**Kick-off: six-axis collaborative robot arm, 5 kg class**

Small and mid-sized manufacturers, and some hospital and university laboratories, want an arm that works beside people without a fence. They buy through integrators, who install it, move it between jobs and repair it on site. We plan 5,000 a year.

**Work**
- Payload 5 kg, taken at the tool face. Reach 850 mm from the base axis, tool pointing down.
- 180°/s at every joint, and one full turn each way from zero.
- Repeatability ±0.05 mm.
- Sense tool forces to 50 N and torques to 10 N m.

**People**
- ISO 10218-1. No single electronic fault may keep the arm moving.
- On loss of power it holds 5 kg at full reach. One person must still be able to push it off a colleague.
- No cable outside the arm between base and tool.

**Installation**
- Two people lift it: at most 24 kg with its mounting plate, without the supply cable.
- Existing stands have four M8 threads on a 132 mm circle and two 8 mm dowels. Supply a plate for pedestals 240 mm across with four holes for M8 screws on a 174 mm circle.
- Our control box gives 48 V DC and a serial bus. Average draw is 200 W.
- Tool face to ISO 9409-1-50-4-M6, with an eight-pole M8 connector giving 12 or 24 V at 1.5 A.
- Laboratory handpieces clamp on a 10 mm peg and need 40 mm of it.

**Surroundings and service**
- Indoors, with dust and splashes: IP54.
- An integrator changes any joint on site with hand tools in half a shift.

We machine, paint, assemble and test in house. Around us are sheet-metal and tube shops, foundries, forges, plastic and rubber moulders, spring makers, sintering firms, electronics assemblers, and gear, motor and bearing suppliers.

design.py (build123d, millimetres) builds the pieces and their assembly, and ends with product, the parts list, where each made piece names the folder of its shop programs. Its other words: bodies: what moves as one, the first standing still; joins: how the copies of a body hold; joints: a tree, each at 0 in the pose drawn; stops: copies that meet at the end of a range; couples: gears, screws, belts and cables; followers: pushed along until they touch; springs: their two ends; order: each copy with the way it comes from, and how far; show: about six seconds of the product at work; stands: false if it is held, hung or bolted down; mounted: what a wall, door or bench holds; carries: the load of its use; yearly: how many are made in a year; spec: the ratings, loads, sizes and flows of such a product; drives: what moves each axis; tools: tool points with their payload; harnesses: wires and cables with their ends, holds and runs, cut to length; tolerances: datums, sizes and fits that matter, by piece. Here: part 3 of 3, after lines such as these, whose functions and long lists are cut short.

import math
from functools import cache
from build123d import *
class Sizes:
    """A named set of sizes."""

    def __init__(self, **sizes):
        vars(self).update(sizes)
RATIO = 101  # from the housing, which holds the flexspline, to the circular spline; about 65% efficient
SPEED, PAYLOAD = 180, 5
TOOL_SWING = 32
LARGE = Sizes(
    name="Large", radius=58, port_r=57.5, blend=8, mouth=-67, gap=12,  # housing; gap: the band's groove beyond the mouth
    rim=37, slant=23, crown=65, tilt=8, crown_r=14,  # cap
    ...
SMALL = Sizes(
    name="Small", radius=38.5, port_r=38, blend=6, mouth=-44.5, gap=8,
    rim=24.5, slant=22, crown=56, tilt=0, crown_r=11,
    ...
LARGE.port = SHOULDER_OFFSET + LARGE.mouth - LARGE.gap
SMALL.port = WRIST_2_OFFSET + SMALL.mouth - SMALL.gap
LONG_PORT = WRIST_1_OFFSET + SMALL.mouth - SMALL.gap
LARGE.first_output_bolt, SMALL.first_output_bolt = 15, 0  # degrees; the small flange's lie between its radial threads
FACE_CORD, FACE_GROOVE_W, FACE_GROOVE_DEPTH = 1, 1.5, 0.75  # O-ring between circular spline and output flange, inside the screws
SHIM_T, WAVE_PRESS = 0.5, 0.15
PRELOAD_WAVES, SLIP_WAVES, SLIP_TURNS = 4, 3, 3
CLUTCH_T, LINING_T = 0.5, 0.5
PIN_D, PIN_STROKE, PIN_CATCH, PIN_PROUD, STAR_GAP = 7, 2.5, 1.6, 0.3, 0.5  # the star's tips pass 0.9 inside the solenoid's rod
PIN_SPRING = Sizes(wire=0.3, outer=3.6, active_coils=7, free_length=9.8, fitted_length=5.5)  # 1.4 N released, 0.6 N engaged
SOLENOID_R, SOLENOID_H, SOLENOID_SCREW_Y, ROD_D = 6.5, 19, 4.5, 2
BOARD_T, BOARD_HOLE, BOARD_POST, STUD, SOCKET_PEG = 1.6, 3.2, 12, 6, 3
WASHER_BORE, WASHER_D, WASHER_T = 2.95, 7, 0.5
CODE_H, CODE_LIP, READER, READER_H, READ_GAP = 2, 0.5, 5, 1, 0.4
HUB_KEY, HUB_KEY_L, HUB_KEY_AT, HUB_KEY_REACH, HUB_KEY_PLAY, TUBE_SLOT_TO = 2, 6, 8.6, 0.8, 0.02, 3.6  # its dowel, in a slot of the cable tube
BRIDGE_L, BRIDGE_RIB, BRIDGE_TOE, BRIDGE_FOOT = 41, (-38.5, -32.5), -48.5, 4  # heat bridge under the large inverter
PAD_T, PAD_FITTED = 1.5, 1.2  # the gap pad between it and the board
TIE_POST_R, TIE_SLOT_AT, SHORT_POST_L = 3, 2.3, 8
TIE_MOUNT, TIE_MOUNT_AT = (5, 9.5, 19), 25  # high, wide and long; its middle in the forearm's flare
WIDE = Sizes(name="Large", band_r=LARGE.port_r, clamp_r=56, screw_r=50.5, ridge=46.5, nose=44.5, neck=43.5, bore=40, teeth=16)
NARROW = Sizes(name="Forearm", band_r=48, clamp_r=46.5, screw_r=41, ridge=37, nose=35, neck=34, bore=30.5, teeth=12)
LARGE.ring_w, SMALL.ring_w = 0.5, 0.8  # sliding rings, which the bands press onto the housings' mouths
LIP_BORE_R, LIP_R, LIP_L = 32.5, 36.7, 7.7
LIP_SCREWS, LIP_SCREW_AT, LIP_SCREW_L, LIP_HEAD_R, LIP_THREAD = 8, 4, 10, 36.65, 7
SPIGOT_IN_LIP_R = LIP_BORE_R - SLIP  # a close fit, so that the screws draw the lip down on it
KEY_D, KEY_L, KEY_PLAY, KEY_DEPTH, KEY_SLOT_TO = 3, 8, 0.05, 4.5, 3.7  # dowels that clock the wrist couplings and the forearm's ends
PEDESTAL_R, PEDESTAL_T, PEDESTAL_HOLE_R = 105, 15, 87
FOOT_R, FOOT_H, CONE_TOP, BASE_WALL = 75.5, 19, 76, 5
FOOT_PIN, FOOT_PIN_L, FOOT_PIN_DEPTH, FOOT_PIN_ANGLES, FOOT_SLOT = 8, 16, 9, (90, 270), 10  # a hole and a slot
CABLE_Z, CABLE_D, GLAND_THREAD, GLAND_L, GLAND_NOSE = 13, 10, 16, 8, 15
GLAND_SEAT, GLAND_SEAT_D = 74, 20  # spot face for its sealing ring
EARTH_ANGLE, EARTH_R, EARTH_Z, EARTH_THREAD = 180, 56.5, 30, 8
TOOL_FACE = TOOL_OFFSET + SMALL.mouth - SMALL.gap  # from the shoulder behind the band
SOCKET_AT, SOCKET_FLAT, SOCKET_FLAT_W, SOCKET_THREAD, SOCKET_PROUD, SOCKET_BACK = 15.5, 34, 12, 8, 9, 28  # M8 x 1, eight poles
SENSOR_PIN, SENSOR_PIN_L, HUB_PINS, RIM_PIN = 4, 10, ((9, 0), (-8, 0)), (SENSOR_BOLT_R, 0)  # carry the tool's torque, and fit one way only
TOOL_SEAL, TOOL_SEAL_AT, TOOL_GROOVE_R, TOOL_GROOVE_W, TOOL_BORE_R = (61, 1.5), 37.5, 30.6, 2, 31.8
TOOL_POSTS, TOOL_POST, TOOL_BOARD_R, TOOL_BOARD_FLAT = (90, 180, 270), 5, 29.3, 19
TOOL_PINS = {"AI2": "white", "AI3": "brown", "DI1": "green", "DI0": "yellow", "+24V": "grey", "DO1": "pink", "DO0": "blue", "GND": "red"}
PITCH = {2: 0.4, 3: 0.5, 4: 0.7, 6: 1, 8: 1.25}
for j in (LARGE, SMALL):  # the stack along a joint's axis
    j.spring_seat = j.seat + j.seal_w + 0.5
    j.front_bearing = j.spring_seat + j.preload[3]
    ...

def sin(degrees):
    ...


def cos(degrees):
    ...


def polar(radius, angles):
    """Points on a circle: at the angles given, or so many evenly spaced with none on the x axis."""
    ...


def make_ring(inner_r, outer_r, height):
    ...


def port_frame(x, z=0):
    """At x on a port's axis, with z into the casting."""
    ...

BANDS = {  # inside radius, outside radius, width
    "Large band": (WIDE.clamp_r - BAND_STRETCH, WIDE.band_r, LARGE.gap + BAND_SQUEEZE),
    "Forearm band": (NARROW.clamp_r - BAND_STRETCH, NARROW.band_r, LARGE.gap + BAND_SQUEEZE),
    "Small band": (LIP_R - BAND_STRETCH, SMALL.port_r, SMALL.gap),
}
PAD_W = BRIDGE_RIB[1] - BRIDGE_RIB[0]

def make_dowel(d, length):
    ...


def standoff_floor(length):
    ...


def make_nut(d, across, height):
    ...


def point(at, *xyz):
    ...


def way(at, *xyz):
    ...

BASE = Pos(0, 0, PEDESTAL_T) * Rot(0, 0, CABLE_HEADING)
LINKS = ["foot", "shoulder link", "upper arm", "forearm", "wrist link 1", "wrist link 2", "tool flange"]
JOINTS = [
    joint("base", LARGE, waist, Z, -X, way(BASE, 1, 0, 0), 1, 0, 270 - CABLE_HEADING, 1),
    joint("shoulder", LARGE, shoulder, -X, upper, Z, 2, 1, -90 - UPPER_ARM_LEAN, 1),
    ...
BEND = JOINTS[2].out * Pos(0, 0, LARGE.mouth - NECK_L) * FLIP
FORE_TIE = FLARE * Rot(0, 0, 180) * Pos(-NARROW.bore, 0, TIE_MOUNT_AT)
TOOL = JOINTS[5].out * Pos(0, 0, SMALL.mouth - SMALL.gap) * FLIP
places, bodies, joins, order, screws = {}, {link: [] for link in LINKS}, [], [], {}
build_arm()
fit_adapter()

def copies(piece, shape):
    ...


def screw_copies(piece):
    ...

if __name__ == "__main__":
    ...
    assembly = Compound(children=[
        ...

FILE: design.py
        *copies("Hub dowel", make_dowel(HUB_KEY, HUB_KEY_L)),  # Hub dowel
        *copies("Nylon washer M3", make_ring(WASHER_BORE / 2, WASHER_D / 2, WASHER_T)),  # Nylon washer M3
        *copies("Nut M3", make_nut(3, 5.5, 2.4)),  # Nut M3
        *screw_copies("Cap screw M2x5"),  # Cap screw M2x5
        *screw_copies("Cap screw M2x10"),  # Cap screw M2x10
        *screw_copies("Cap screw M3x10"),  # Cap screw M3x10
        *screw_copies("Cap screw M3x12"),  # Cap screw M3x12
        *screw_copies("Cap screw M3x20"),  # Cap screw M3x20
        *screw_copies("Cap screw M4x8"),  # Cap screw M4x8
        *screw_copies("Cap screw M4x12"),  # Cap screw M4x12
        *screw_copies("Cap screw M4x16"),  # Cap screw M4x16
        *screw_copies("Cap screw M4x25"),  # Cap screw M4x25
        *screw_copies("Cap screw M6x12"),  # Cap screw M6x12
        *screw_copies("Cap screw M8x25"),  # Cap screw M8x25
        *screw_copies("Button screw M3x5"),  # Button screw M3x5
        *screw_copies("Button screw M3x8"),  # Button screw M3x8
        *screw_copies("Countersunk screw M3x10"),  # Countersunk screw M3x10
    ])

# ---------------------------------------------------------------- product

GREY, BLUE, SILVER = "#666664 paint", "#8db2d2 plastic", "anodised aluminium"
CAST, WROUGHT = "aluminium A356", "aluminium 6061-T6"  # foundry and forge deliver their pieces solution treated and aged to T6
STEEL_DENSITY = 0.00785  # g/mm3
pieces = {}


def made(material, finish, *names):
    pieces.update({name: {"folder": name.lower().replace(" ", "_"), "material": material, "finish": finish} for name in names})


def bought(name, what, material, finish, grams, **more):
    pieces[name] = {"bought": what, "material": material, "finish": finish, "grams": grams, **more}


def both(name):
    return [f"{j.name} {name}" for j in (LARGE, SMALL)]


def thread(male, d, z_from, z_to, x=0, y=0, pitch=None):
    return {"male": male, "d": d, "pitch": pitch or PITCH[d], "from": [x, y, z_from], "to": [x, y, z_to]}


made(CAST, GREY, *both("housing"), "Long housing", "Elbow bend")
made(CAST, "aluminium", "Base")
made(WROUGHT, "white paint", "Pedestal plate")
made(WROUGHT, SILVER, "Upper arm tube", "Forearm tube", "Forearm flare", "Forearm ring", "Tool housing", "Tool plate")
made(WROUGHT, "aluminium", *both("bearing plate"), *both("cable tube"), "Tool adapter")
made("stainless steel 303", "stainless steel", "Tool peg")
made("aluminium 7075-T6", "aluminium", *both("output flange"), "Sensor spider", *[f"{c.name} clamp {kind} half" for c in (WIDE, NARROW) for kind in ("plain", "tapped")])
made("steel C45", "bright steel", *both("motor shaft"))
made("spring steel", "steel", *both("brake star"), *both("clutch plate"), "Brake pin spring")
made("case-hardening steel 16MnCr5", "ground steel", *both("brake pin"))
made("PC-ABS", BLUE, *both("cap"))
made("TPE", "white plastic", *both("cable liner"))
made("rubber NBR", "black rubber", *BANDS)
made("foam", "black rubber", *both("gasket"))  # closed-cell EPDM, self-adhesive on one side
made("PTFE", "black plastic", "Large sliding ring")  # carbon filled
made("PTFE", "white plastic", "Small sliding ring")
made("FR4", "black", *both("drive board"), "Tool board")
made("alloy steel 42CrMo4", "bright steel", "Brake pin guide")  # from bar that is sold quenched and tempered to 30 HRC
made(WROUGHT, "aluminium", *both("encoder hub"))
made("aluminium 6063-T6", "aluminium", "Heat bridge")

CATALOGUE = {  # gears and motors are built to order: the gears without input shaft and covers, the motors without Hall sensors
    "Large": Sizes(gear="strain wave reducer, hollow hat unit 25 with crossed roller bearing, 101 to 1, 67 N m rated, 108 average, 157 peak", gear_grams=(350, 120, 640, 200),
                   motor="frameless torque motor 85 x 23, bore 51, 2.4 N m, 17 A rms, wound for 4000 rpm at 48 V without load", motor_grams=(291, 170, 191),
                   bearing="thin section ball bearing 61806-2Z, 30 x 42 x 7", bearing_grams=(10, 15),
                   steady="flanged thin section ball bearing F6704-2Z, 20 x 27 x 4", steady_grams=(2.2, 3.8), light=1),
    "Small": Sizes(gear="strain wave reducer, hollow hat unit 14 with crossed roller bearing, 101 to 1, 7.8 N m rated, 11 average, 28 peak", gear_grams=(135, 40, 195, 40),
                   motor="frameless torque motor 50 x 8, bore 26, 0.25 N m, 5000 rpm at 48 V, 3.4 A", motor_grams=(40, 43, 33),
                   bearing="thin section ball bearing 61803-2Z, 17 x 26 x 5", bearing_grams=(3, 5),
                   steady="flanged thin section ball bearing F6700-2Z, 10 x 15 x 4", steady_grams=(0.8, 1.3), light=0.35),
}
for j in (LARGE, SMALL):
    n, sold = j.name, CATALOGUE[j.name]
    for part, grams in zip(("cross roller ring", "flexspline", "circular spline", "wave generator"), sold.gear_grams):
        bought(f"{n} {part}", sold.gear, "alloy steel", "bright steel", grams)
    pieces[f"{n} circular spline"]["threads"] = [thread(False, j.screw, j.face, j.face + 8, x, y) for x, y in polar(j.output_bolt_r, j.output_bolts)]
    for part, material, finish, grams in zip(("stator", "windings", "rotor"), ("laminated silicon steel", "copper, potted", "steel ring with neodymium magnets"), ("steel", "copper", "nickel"), sold.motor_grams):
        bought(f"{n} {part}", sold.motor, material, finish, grams)
    for ring, grams, steady_grams in zip(("inner", "outer"), sold.bearing_grams, sold.steady_grams):
        bought(f"{n} bearing {ring} ring", sold.bearing, "bearing steel", "ground steel", grams)
        bought(f"{n} steady bearing {ring} ring", sold.steady, "bearing steel", "ground steel", steady_grams)
    for part, kind, (bore, outside, t, high), newtons, turns in (
            ("bearing spring", "wave spring washer", j.preload, j.preload_force, 1),
            ("brake spring", f"crest-to-crest wave spring, {SLIP_TURNS} turns, {j.slip_rate} N/mm,", j.slip_spring, j.slip_force, SLIP_TURNS)):
        grams = round(turns * math.pi / 4 * (outside**2 - bore**2) * t * STEEL_DENSITY, 1)
        bought(f"{n} {part}", f"{kind} {bore} x {outside} x {t}, {newtons} N at {high} high", "spring steel", "bright steel", grams, flexible=True)
    bought(f"{n} friction washer", f"friction washer {j.shim} x {LINING_T}, organic clutch lining, friction 0.35 to 0.45 dry on steel", "friction lining", "#4a4036 plastic", 0.4 * sold.light)
    bought(f"{n} shim", f"shim ring {2 * j.end_r:g} x {j.shim} x {SHIM_T}, steel, DIN 988", "steel strip, cold rolled", "steel", 1.9 * sold.light)
    bought(f"{n} circlip", f"shaft circlip DIN 471 {2 * j.end_r:g} x {j.clip.t}, groove {j.clip.groove} x {j.clip.slot}", "spring steel", "blackened spring steel", 1.9 * sold.light, flexible=True)
    for part, lip_r, outer_r in (("shaft seal", j.journal_r, j.seal_r), ("nose seal", j.nose_r, j.nose_seal_r)):
        bought(f"{n} {part}", f"shaft seal {2 * lip_r:g} x {2 * outer_r:g} x {j.seal_w}, NBR", "rubber NBR", "black rubber", 3 * sold.light)
    bought(f"{n} motor encoder ring", f"magnetic encoder ring {2 * j.code_r:g}, bore {2 * j.end_r:g} with a lip, two tracks, for commutation", "steel", "blackened steel", 11 * sold.light)
    bought(f"{n} output encoder ring", f"magnetic encoder ring {2 * j.code_r:g}, bore {2 * j.code_bore_r:g}, two tracks, absolute 19 bit", "steel", "blackened steel",
           round(math.pi * (j.code_r**2 - j.code_bore_r**2) * CODE_H * STEEL_DENSITY, 1))
    pieces[f"{n} O ring"], pieces[f"{n} output O ring"] = {"bought": f"ORING {j.o_ring}x{j.cord}"}, {"bought": f"ORING {j.face_ring}x{FACE_CORD}"}
for name, length in (("Large tie post", LARGE.tie_post_l), ("Small tie post", SMALL.tie_post_l), ("Short tie post", SHORT_POST_L)):
    bought(name, f"cable tie mount on a pillar, {length} high, steel stud M3", "PA6", "white plastic", 0.06 * length, threads=[thread(True, 3, 0, -STUD)])
bought("Tie mount", "self-adhesive cable tie mount {2} x {1} x {0}".format(*TIE_MOUNT), "PA6", "white plastic", 0.7)

SOLENOID = (f"board-mounted push solenoid {2 * SOLENOID_R:g} x {SOLENOID_H} with conical pole, 12 V 1 W holding 2.5 N, "
            f"pulls in with 0.5 A, at least 1.2 N at its full stroke of {PIN_STROKE} with the coil at 80 C")
bought("Brake solenoid", SOLENOID, "zinc steel", "zinc steel", 14, threads=[thread(False, 2, 0, 4, 0, y) for y in (-SOLENOID_SCREW_Y, SOLENOID_SCREW_Y)])
bought("Solenoid plunger", SOLENOID, "nickel-plated steel", "steel", 2.3)
bought("Thermal gap pad", f"thermal pad {BRIDGE_L} x {PAD_W:g} x {PAD_T}, silicone putty, 6 W/mK, insulating, adhesive on one side, relaxes to under 5 N", "silicone", "#9aa0a8 plastic", 1.2)
bought("Encoder reader", "off-axis magnetic encoder chip, 5 x 5, 3.3 V, SPI", "epoxy", "black plastic", 0.1)
bought("Gauge foil", "silicon strain gauges on a foil, gauge factor 140, six matched half bridges of 1000 ohms, with stacking header", "polyimide", "#c8862a plastic", 1)
bought("Tool socket", "M8 panel plug, eight poles, 30 V 1.5 A, with leads", "nickel-plated brass", "nickel", 6, threads=[thread(True, SOCKET_THREAD, 0, SOCKET_BACK + 2 - SOCKET_FLAT, pitch=1), thread(True, SOCKET_THREAD, 2.5, SOCKET_PROUD, pitch=1)])
bought("Dust cap", "screw cap for an M8 plug", "LDPE", "#d9d6cf plastic", 0.3, threads=[thread(False, SOCKET_THREAD, 0, 6.5, pitch=1)])
bought("Cable gland", "cable gland M16 x 1.5 with sealing ring and bend guard, cable 4.5 to 10 mm", "PA6", "black plastic", 5, threads=[thread(True, GLAND_THREAD, 0, -GLAND_L, pitch=1.5)])
pieces["Nut M3"] = {"bought": "ISO4032 M3"}
for name, d, length in (("Dowel", FOOT_PIN, FOOT_PIN_L), ("Sensor dowel", SENSOR_PIN, SENSOR_PIN_L), ("Key dowel", KEY_D, KEY_L), ("Hub dowel", HUB_KEY, HUB_KEY_L)):
    pieces[name] = {"bought": f"ISO2338 {d}x{length}"}
bought("Nylon washer M3", f"self-retaining nylon washer for M3, {WASHER_BORE} x {WASHER_D} x {WASHER_T}", "PA6", "white plastic", 0.02)
pieces["Tool O ring"] = {"bought": "ORING {}x{}".format(*TOOL_SEAL)}
for length in sorted({TOOL_POST, BOARD_POST, *LARGE.posts.values(), *SMALL.posts.values()}):
    bought(f"Standoff M3x{length}", f"brass spacer bolt M3, {length} long, stud {STUD}, hexagon 5.5", "brass", "brass", 0.22 * length,
           threads=[thread(True, 3, 0, -STUD), thread(False, 3, length, standoff_floor(length))])
for name, (kind, d, length) in screws.items():
    pieces[name] = {"bought": f"{dict(cap='ISO4762', button='ISO7380', sunk='ISO10642')[kind]} M{d}x{length}"}
for name in ("Cap screw M6x12", "Button screw M3x8"):
    pieces[name]["finish"] = "stainless steel"

# Every joint turns 360 each way and has no stop: the controller keeps the range, and the links off each other and off the pedestal.
# The elbow folds the wrist onto the base joint beyond about 165 each way; its range is that of the joint alone
# A brake star turns with its shaft. Held by the pin, it slips at 190 N m at a large joint and 18 at a small one: well over the rated torque, under the gear's momentary limit.
joints, couples, drives, stops, springs, followers = [], [], [], [], [], []
for k, unit in enumerate(JOINTS):
    name, copy, origin = unit.name, unit.copy, point(unit.at, 0, 0, 0)
    motor_sense, driven = (unit.sense, copy.spline) if unit.case == LINKS[k] else (-unit.sense, copy.hat)  # base and shoulder turn their own housings
    joints += [{"name": name, "type": "hinge", "on": LINKS[k], "moves": LINKS[k + 1], "at": origin, "axis": way(unit.at, 0, 0, unit.sense), "range": [-360 - unit.angle, 360 - unit.angle]},
               {"name": f"{name} motor", "type": "hinge", "on": unit.case, "moves": f"{name} rotor", "at": origin, "axis": way(unit.at, 0, 0, motor_sense)},
               {"name": f"{name} slip clutch", "type": "hinge", "on": f"{name} rotor", "moves": f"{name} star", "at": origin, "axis": way(unit.at, 0, 0, 1), "holds_by": [copy.washer, copy.star]},
               *[{"name": f"{name} {slide}", "type": "slide", "on": unit.case, "moves": f"{name} {body}", "at": point(seat, 0, 0, 0), "axis": way(unit.at, 0, 0, 1), "range": [0, PIN_STROKE]}
                 for slide, body, seat in (("brake", "plunger", unit.solenoid), ("pin", "brake pin", unit.pin_seat))]]
    followers.append({"joint": f"{name} pin", "between": [copy.pin, copy.plunger], "toward": 1})
    couples.append({"follows": f"{name} motor", "drive": name, "ratio": RATIO, "between": [copy.cam, driven], "unit": True})
    drives.append({"joint": name, "by": [copy.stator, copy.rotor], "rated": unit.size.rated, "peak": unit.size.peak, "speed": SPEED, "brake": True})
    stops += [{"joint": f"{name} brake", "at": end, "between": [copy.plunger, copy.solenoid]} for end in (0, PIN_STROKE)]
    springs.append({"copy": copy.pin_spring, "from": [unit.case, point(unit.pin_seat, 0, 0, 0)], "to": [f"{name} brake pin", point(unit.pin_seat, 0, 0, PIN_SPRING.fitted_length)]})

# Electrics. The control box is a cabinet of its own; it holds the mains side, a slow 7 A fuse and the cut-out of the 48 V rail,
# and on the arm's side of both a chopper that burns the braking energy above 53 V. A joint that sees 56 V all the same shorts its windings.
# The stop button slows the arm under power, then opens that rail, and every brake pin springs in. The cable's earth core ends on a screw of its own in the base.
#   48 V, 5 A (10 A for seconds): control box, base cable, then from board to board down the arm with the RS-485 pair.
#     Where the wire gets thinner it leaves by the board's fused socket: 5 A at the elbow for the wrist, 1.5 A at wrist 3 for the tool.
#     Two wires share each pole in the large joints (AWG22, 10.5 A together) and between the wrists (AWG26, 5.3 A).
#     Through a joint the wires lie loose side by side, so that each twists by itself and no lay tightens; over so short a way the bus needs no twist.
#     A full turn is taken by the stretch along the axis alone: 123 mm in a large joint, 2920 deg/m on AWG22, which bears 2990; 91.4 mm in a small one,
#     3940 on AWG26, which bears 3950; 180 mm in the base, 2000 on AWG20, which bears 2550.
#   12 V, 0.2 A (0.7 A while the solenoid pulls in): a converter on each drive board. Gate drivers and brake solenoid get it through the switch of a second processor,
#     which watches angles, currents, the solenoid and the bridge's heat, and answers the control box by a transceiver of its own. Either processor alone stops the joint.
#   3.3 V, 0.15 A: a converter on each board, for processors, bus, current amplifiers and the three encoder readers (SPI, on the board).
#   12 or 24 V, 1.5 A: a converter on the tool board, a 2 A fuse, and a switch that keeps the tool socket dead until it is wanted and opens above 1.6 A.
#   Motors: three leads each, to the six-transistor bridge of their own board. Large joints: 11.8 A rms at rated torque, 16.6 A in one lead at standstill, 16.3 A rms at peak.
#     Small joints: 2.4, 3.4 and 5.8 A. The large board's 2 mOhm shunts have Kelvin tracks to their amplifiers.
#   Force sensor: six half bridges of 0.1 mV/N, through a stacking header to the tool board's converter, whose thermometer corrects their drift.

CHAIN = {"+48V": "red", "GND": "black", "BUS_A": "white", "BUS_B": "blue"}
FOUR_WAY, SIX_WAY = [*CHAIN], [*CHAIN, "GND", "+48V"]  # the second has two fine wires for each pole, in place of one stiff one
SHAFT_SOCKET, SPUR_SOCKET, FUSED = "J1", "J5", "+48V_FUSED"
PHASES = {"U": "yellow", "V": "orange", "W": "blue"}
ARM_SHUT = "Small band-4"  # wires are threaded joint by joint; over the shafts their contacts are latched into the plugs, and tied, last
ALIKE = "by reach; both sockets carry the same four nets"
TIE_LIFT = 2  # from a tie's mount to the middle of its wires


def led(at, *points):
    return [point(at, *p) for p in points]


def plug(unit, reference, **more):
    return {"board": unit.copy.board, "ref": reference, **more}


def through_shaft(unit, socket, tail):
    """From the plug to a tie on its post, then down the hollow shaft, in which the wires twist. They are tied with the joint at the controller's zero."""
    j = unit.size
    tie = {"tie": unit.copy.tie_post, "at": point(unit.at, *j.tie_post, j.board + BOARD_T + j.tie_post_l + TIE_LIFT), "along": way(unit.at, 0, 1, 0), "after": ARM_SHUT}
    return Sizes(end=plug(unit, socket, fitted_in_place=True, keyed=ALIKE, after=ARM_SHUT), tail=[tail, "post"], holds={"post": tie},
                 points=led(unit.at, (0, 0, j.tube[1]), (0, 0, j.seat), (0, 0, j.tube[0] - 1)))


def through_port(unit):
    """From the plug to a tie that keeps the wires off the edges of the notch in board and bearing plate, and out of the port."""
    j, (x, y), (post_x, post_y), name = unit.size, unit.size.port_socket, unit.size.notch_post, f"{unit.name} notch"
    tie = {"tie": unit.copy.notch_post, "at": point(unit.at, post_x, post_y - TIE_POST_R - TIE_LIFT - 0.5, j.board + BOARD_T + SHORT_POST_L - TIE_SLOT_AT), "along": way(unit.at, 0, 0, 1)}
    return Sizes(end=plug(unit, "J2", keyed=ALIKE), tail=[j.port_tail, point(unit.at, (x + post_x) / 2, 0.6 * y, j.board + j.loop), name], holds={name: tie},
                 points=led(unit.at, (j.radius, 0, 2)))


def into_tool():
    post = places["Short tie post"][-1]
    tie = {"tie": f"Short tie post-{len(JOINTS) + 1}", "at": point(post, 0, -TIE_POST_R - TIE_LIFT, SHORT_POST_L / 2), "along": way(post, 1, 0, 0)}
    return Sizes(end={"board": "Tool board-1", "ref": "J1"}, tail=[10, "tool"], holds={"tool": tie}, points=[])


def chain(gauge, amps, nets=SIX_WAY):
    """Net, pin, wire size, colour and current of the wires that run down the arm."""
    return [(net, pin, f"AWG{max(gauge, 22) if 'BUS' in net else gauge}", CHAIN[net], 0.05 if "BUS" in net else amps / nets.count(net)) for pin, net in enumerate(nets, 1)]


def wires(start, end, table):
    return [[net, f"{start}.{pin}", f"{end}.{pin}", f"{size} PTFE flex {colour}", amps] for net, pin, size, colour, amps in table]


def link_harness(name, after, first, second, length, table, between=(), **lay):
    if first.end["ref"] == SPUR_SOCKET:
        (net, *wire), *others = table
        table = [(f"{FUSED}>{net}", *wire), *others]
    return {"name": name, "after": after, "ends": {"a": first.end, "b": second.end}, "holds": first.holds | second.holds, "wires": wires("a", "b", table),
            "runs": [{"via": ["a", *first.tail, length, *first.points, *between, *second.points[::-1], *second.tail[::-1], "b"], **lay}]}


def forearm_harness(loose, twisted):
    """Loose through the elbow and its bend to a tie in the flare, and twisted from there on. It is tied in before the forearm goes on the arm."""
    harness = link_harness("Elbow to wrist 1", "Small band-1", through_shaft(JOINTS[2], SPUR_SOCKET, 22), through_port(JOINTS[3]), loose, chain(22, 4.1, FOUR_WAY),
                           [point(BEND, 12, 0, 48), "flare", twisted])
    harness["holds"]["flare"] = {"tie": "Tie mount-1", "at": point(FORE_TIE, TIE_MOUNT[0] + TIE_LIFT, 0, 0), "along": way(FORE_TIE, 0, 0, 1), "after": "@forearm flare"}
    via = harness["runs"][0]["via"]
    return harness | {"runs": [via[:via.index("flare") + 1], {"via": via[via.index("flare"):], "cover": "twisted"}]}


def motor_leads(unit):
    j, (radius, angle) = unit.size, unit.size.motor_socket
    high = j.board + BOARD_T + j.loop
    motor = {"on": unit.copy.windings, "by": "lead", "at": point(unit.at, *j.leads), "out": way(unit.at, 0, 0, 1), "row": way(unit.at, 0, 1, 0), "pitch": j.lead_pitch}
    if j is LARGE:  # its plug lies flat, and is entered from +x
        over = [(j.leads[0] + 6, -radius / 2, j.board + 14)]
    else:
        over = [(*polar(j.leads[0], [-30])[0], high - 2), (*polar(radius, [angle + 30])[0], high)]
    return {"name": f"{unit.name.capitalize()} motor leads", "after": f"@{unit.name} electronics", "ends": {"motor": motor, "bridge": plug(unit, "J3", fitted_in_place=True)},
            "runs": [["motor", j.lead_l, *led(unit.at, (j.leads[0], 0, j.board + 3), *over), "bridge"]],
            "wires": [[net, f"motor.{k + 1}", f"bridge.{j.lead_pins[k]}", f"{j.lead_wire} PTFE flex {colour}", j.lead_amps] for k, (net, colour) in enumerate(PHASES.items())]}


def base_cable():
    inlet, outward, table = through_shaft(JOINTS[0], SHAFT_SOCKET, 22), way(BASE, 1, 0, 0), chain(20, 5)
    earth = len(table) + 1
    return {
        "name": "Base cable", "after": "Cap screw M4x8-1",
        "ends": {"box": {"by": "open", "at": point(BASE, 260, 40, CABLE_D / 2 - PEDESTAL_T), "out": way(BASE, -cos(25), -sin(25), 0)},
                 "strip": {"by": "strip", "at": point(BASE, GLAND_SEAT - GLAND_L - 12, 0, CABLE_Z), "along": outward},
                 "earth": {"on": "Cap screw M4x8-1", "by": "ring M4", "at": point(BASE, *polar(EARTH_R, [EARTH_ANGLE])[0], EARTH_Z), "out": outward, "row": way(BASE, 0, 0, -1)},
                 "joint": inlet.end},
        "holds": {"gland": {"by": "Cable gland-1", "at": point(BASE, FOOT_R + 3, 0, CABLE_Z), "along": outward}, **inlet.holds},
        "runs": [["box", 195, "gland", 24, "strip"], ["strip", 115, point(BASE, 0, 18, 18), "earth"],
                 ["joint", *inlet.tail, 262, *inlet.points, *led(BASE, (0, 0, 65), (15, 0, 28)), "strip"]],
        "wires": wires("strip", "joint", table) + [["PE", f"strip.{earth}", "earth.1", "AWG18 PTFE flex green-yellow"]],
        "cables": [{"kind": "screened robot cable, four power cores, earth and a twisted pair", "d": CABLE_D, "from": "box", "to": "strip",
                    "cores": [[net, str(pin), str(pin), f"{colour} {size}", amps] for net, pin, size, colour, amps in [*table, ("PE", earth, "AWG18", "green-yellow", 0)]]}]}


def socket_leads():
    socket = {"on": "Tool socket-1", "by": "lead", "at": point(TOOL, SOCKET_BACK, 0, SOCKET_AT), "out": way(TOOL, -1, 0, 0), "row": way(TOOL, 0, 1, 0), "pitch": 0.6}
    return {"name": "Tool socket leads", "after": "Tool socket-1", "ends": {"socket": socket, "board": {"board": "Tool board-1", "ref": "J2", "fitted_in_place": True}},
            "runs": [["socket", 36, point(TOOL, 19, 4, 9), "board"]],
            "wires": wires("socket", "board", [(net, pin, "AWG26", colour, 1.5 if net in ("+24V", "GND") else 0.1) for pin, (net, colour) in enumerate(TOOL_PINS.items(), 1)])}


harnesses = [
    base_cable(),
    link_harness("Base to shoulder", "Large band-2", through_port(JOINTS[0]), through_shaft(JOINTS[1], SHAFT_SOCKET, 22), 206, chain(22, 5)),
    link_harness("Shoulder to elbow", "Large band-4", through_port(JOINTS[1]), through_port(JOINTS[2]), 410, chain(22, 5), cover="twisted"),
    forearm_harness(305, 312),
    link_harness("Wrist 1 to wrist 2", "Small band-2", through_shaft(JOINTS[3], SHAFT_SOCKET, 19), through_port(JOINTS[4]), 184, chain(26, 3)),
    link_harness("Wrist 2 to wrist 3", "Small band-3", through_shaft(JOINTS[4], SHAFT_SOCKET, 19), through_port(JOINTS[5]), 157, chain(26, 2)),
    link_harness("Wrist 3 to tool", "Small band-3", through_shaft(JOINTS[5], SPUR_SOCKET, 21), into_tool(), 131, chain(26, 0.9, FOUR_WAY)),
    socket_leads(),
    *map(motor_leads, JOINTS),
]

# The wrist couplings' lips and spigots are finish turned to IT7.
tolerances = {name: {"features": [{"at": at, "size": band}]} for name, band, at in (
    ("Small housing", "JS7", point(port_frame(SMALL.port), 0, LIP_BORE_R, -LIP_SCREW_AT)),
    ("Long housing", "JS7", point(port_frame(LONG_PORT), 0, LIP_BORE_R, -LIP_SCREW_AT)),
    ("Tool housing", "JS7", [0, LIP_BORE_R, -LIP_SCREW_AT]),
    ("Small output flange", "js7", [0, SPIGOT_IN_LIP_R, SMALL.face - SMALL.flange + LIP_SCREW_AT]),
    ("Forearm ring", "js7", [0, SPIGOT_IN_LIP_R, LIP_SCREW_AT]))}

product = {
    "name": "Six-axis collaborative robot arm, 5 kg",
    "yearly": 5000,
    "pieces": pieces, "bodies": bodies, "joins": joins, "joints": joints, "couples": couples, "drives": drives, "stops": stops, "springs": springs, "followers": followers,
    "order": order, "harnesses": harnesses, "tolerances": tolerances,
    "tools": [{"on": "Tool plate-1", "at": point(TOOL, 0, 0, TOOL_FACE), "payload_kg": PAYLOAD}],
    "carries": [{"on": ["Tool plate-1"], "newtons": round(9.81 * PAYLOAD)}],
    "show": [
        {"move": {"base": -45, "shoulder": -25, "elbow": -35, "wrist 1": -30, "wrist 2": TOOL_SWING - 90}, "seconds": 1.5},
        {"move": {"shoulder": -40, "elbow": -38, "wrist 1": -12, "wrist 3": -45}, "seconds": 0.8},
        {"move": {"base": 35, "wrist 3": 330}, "seconds": 2.5, "steady": True},
        {"move": {unit.name: 0 for unit in JOINTS}, "seconds": 2.2}],
    "stands": False, "mounted": ["Pedestal plate-1"],
    "spec": {"grams": 21100, "volts": 48, "watts": 200, "ip": 54,
             "mates": [["Base-1", "PCD 132"], ["Tool plate-1", "PCD 50"], ["Tool plate-1", "M6"]]},
}
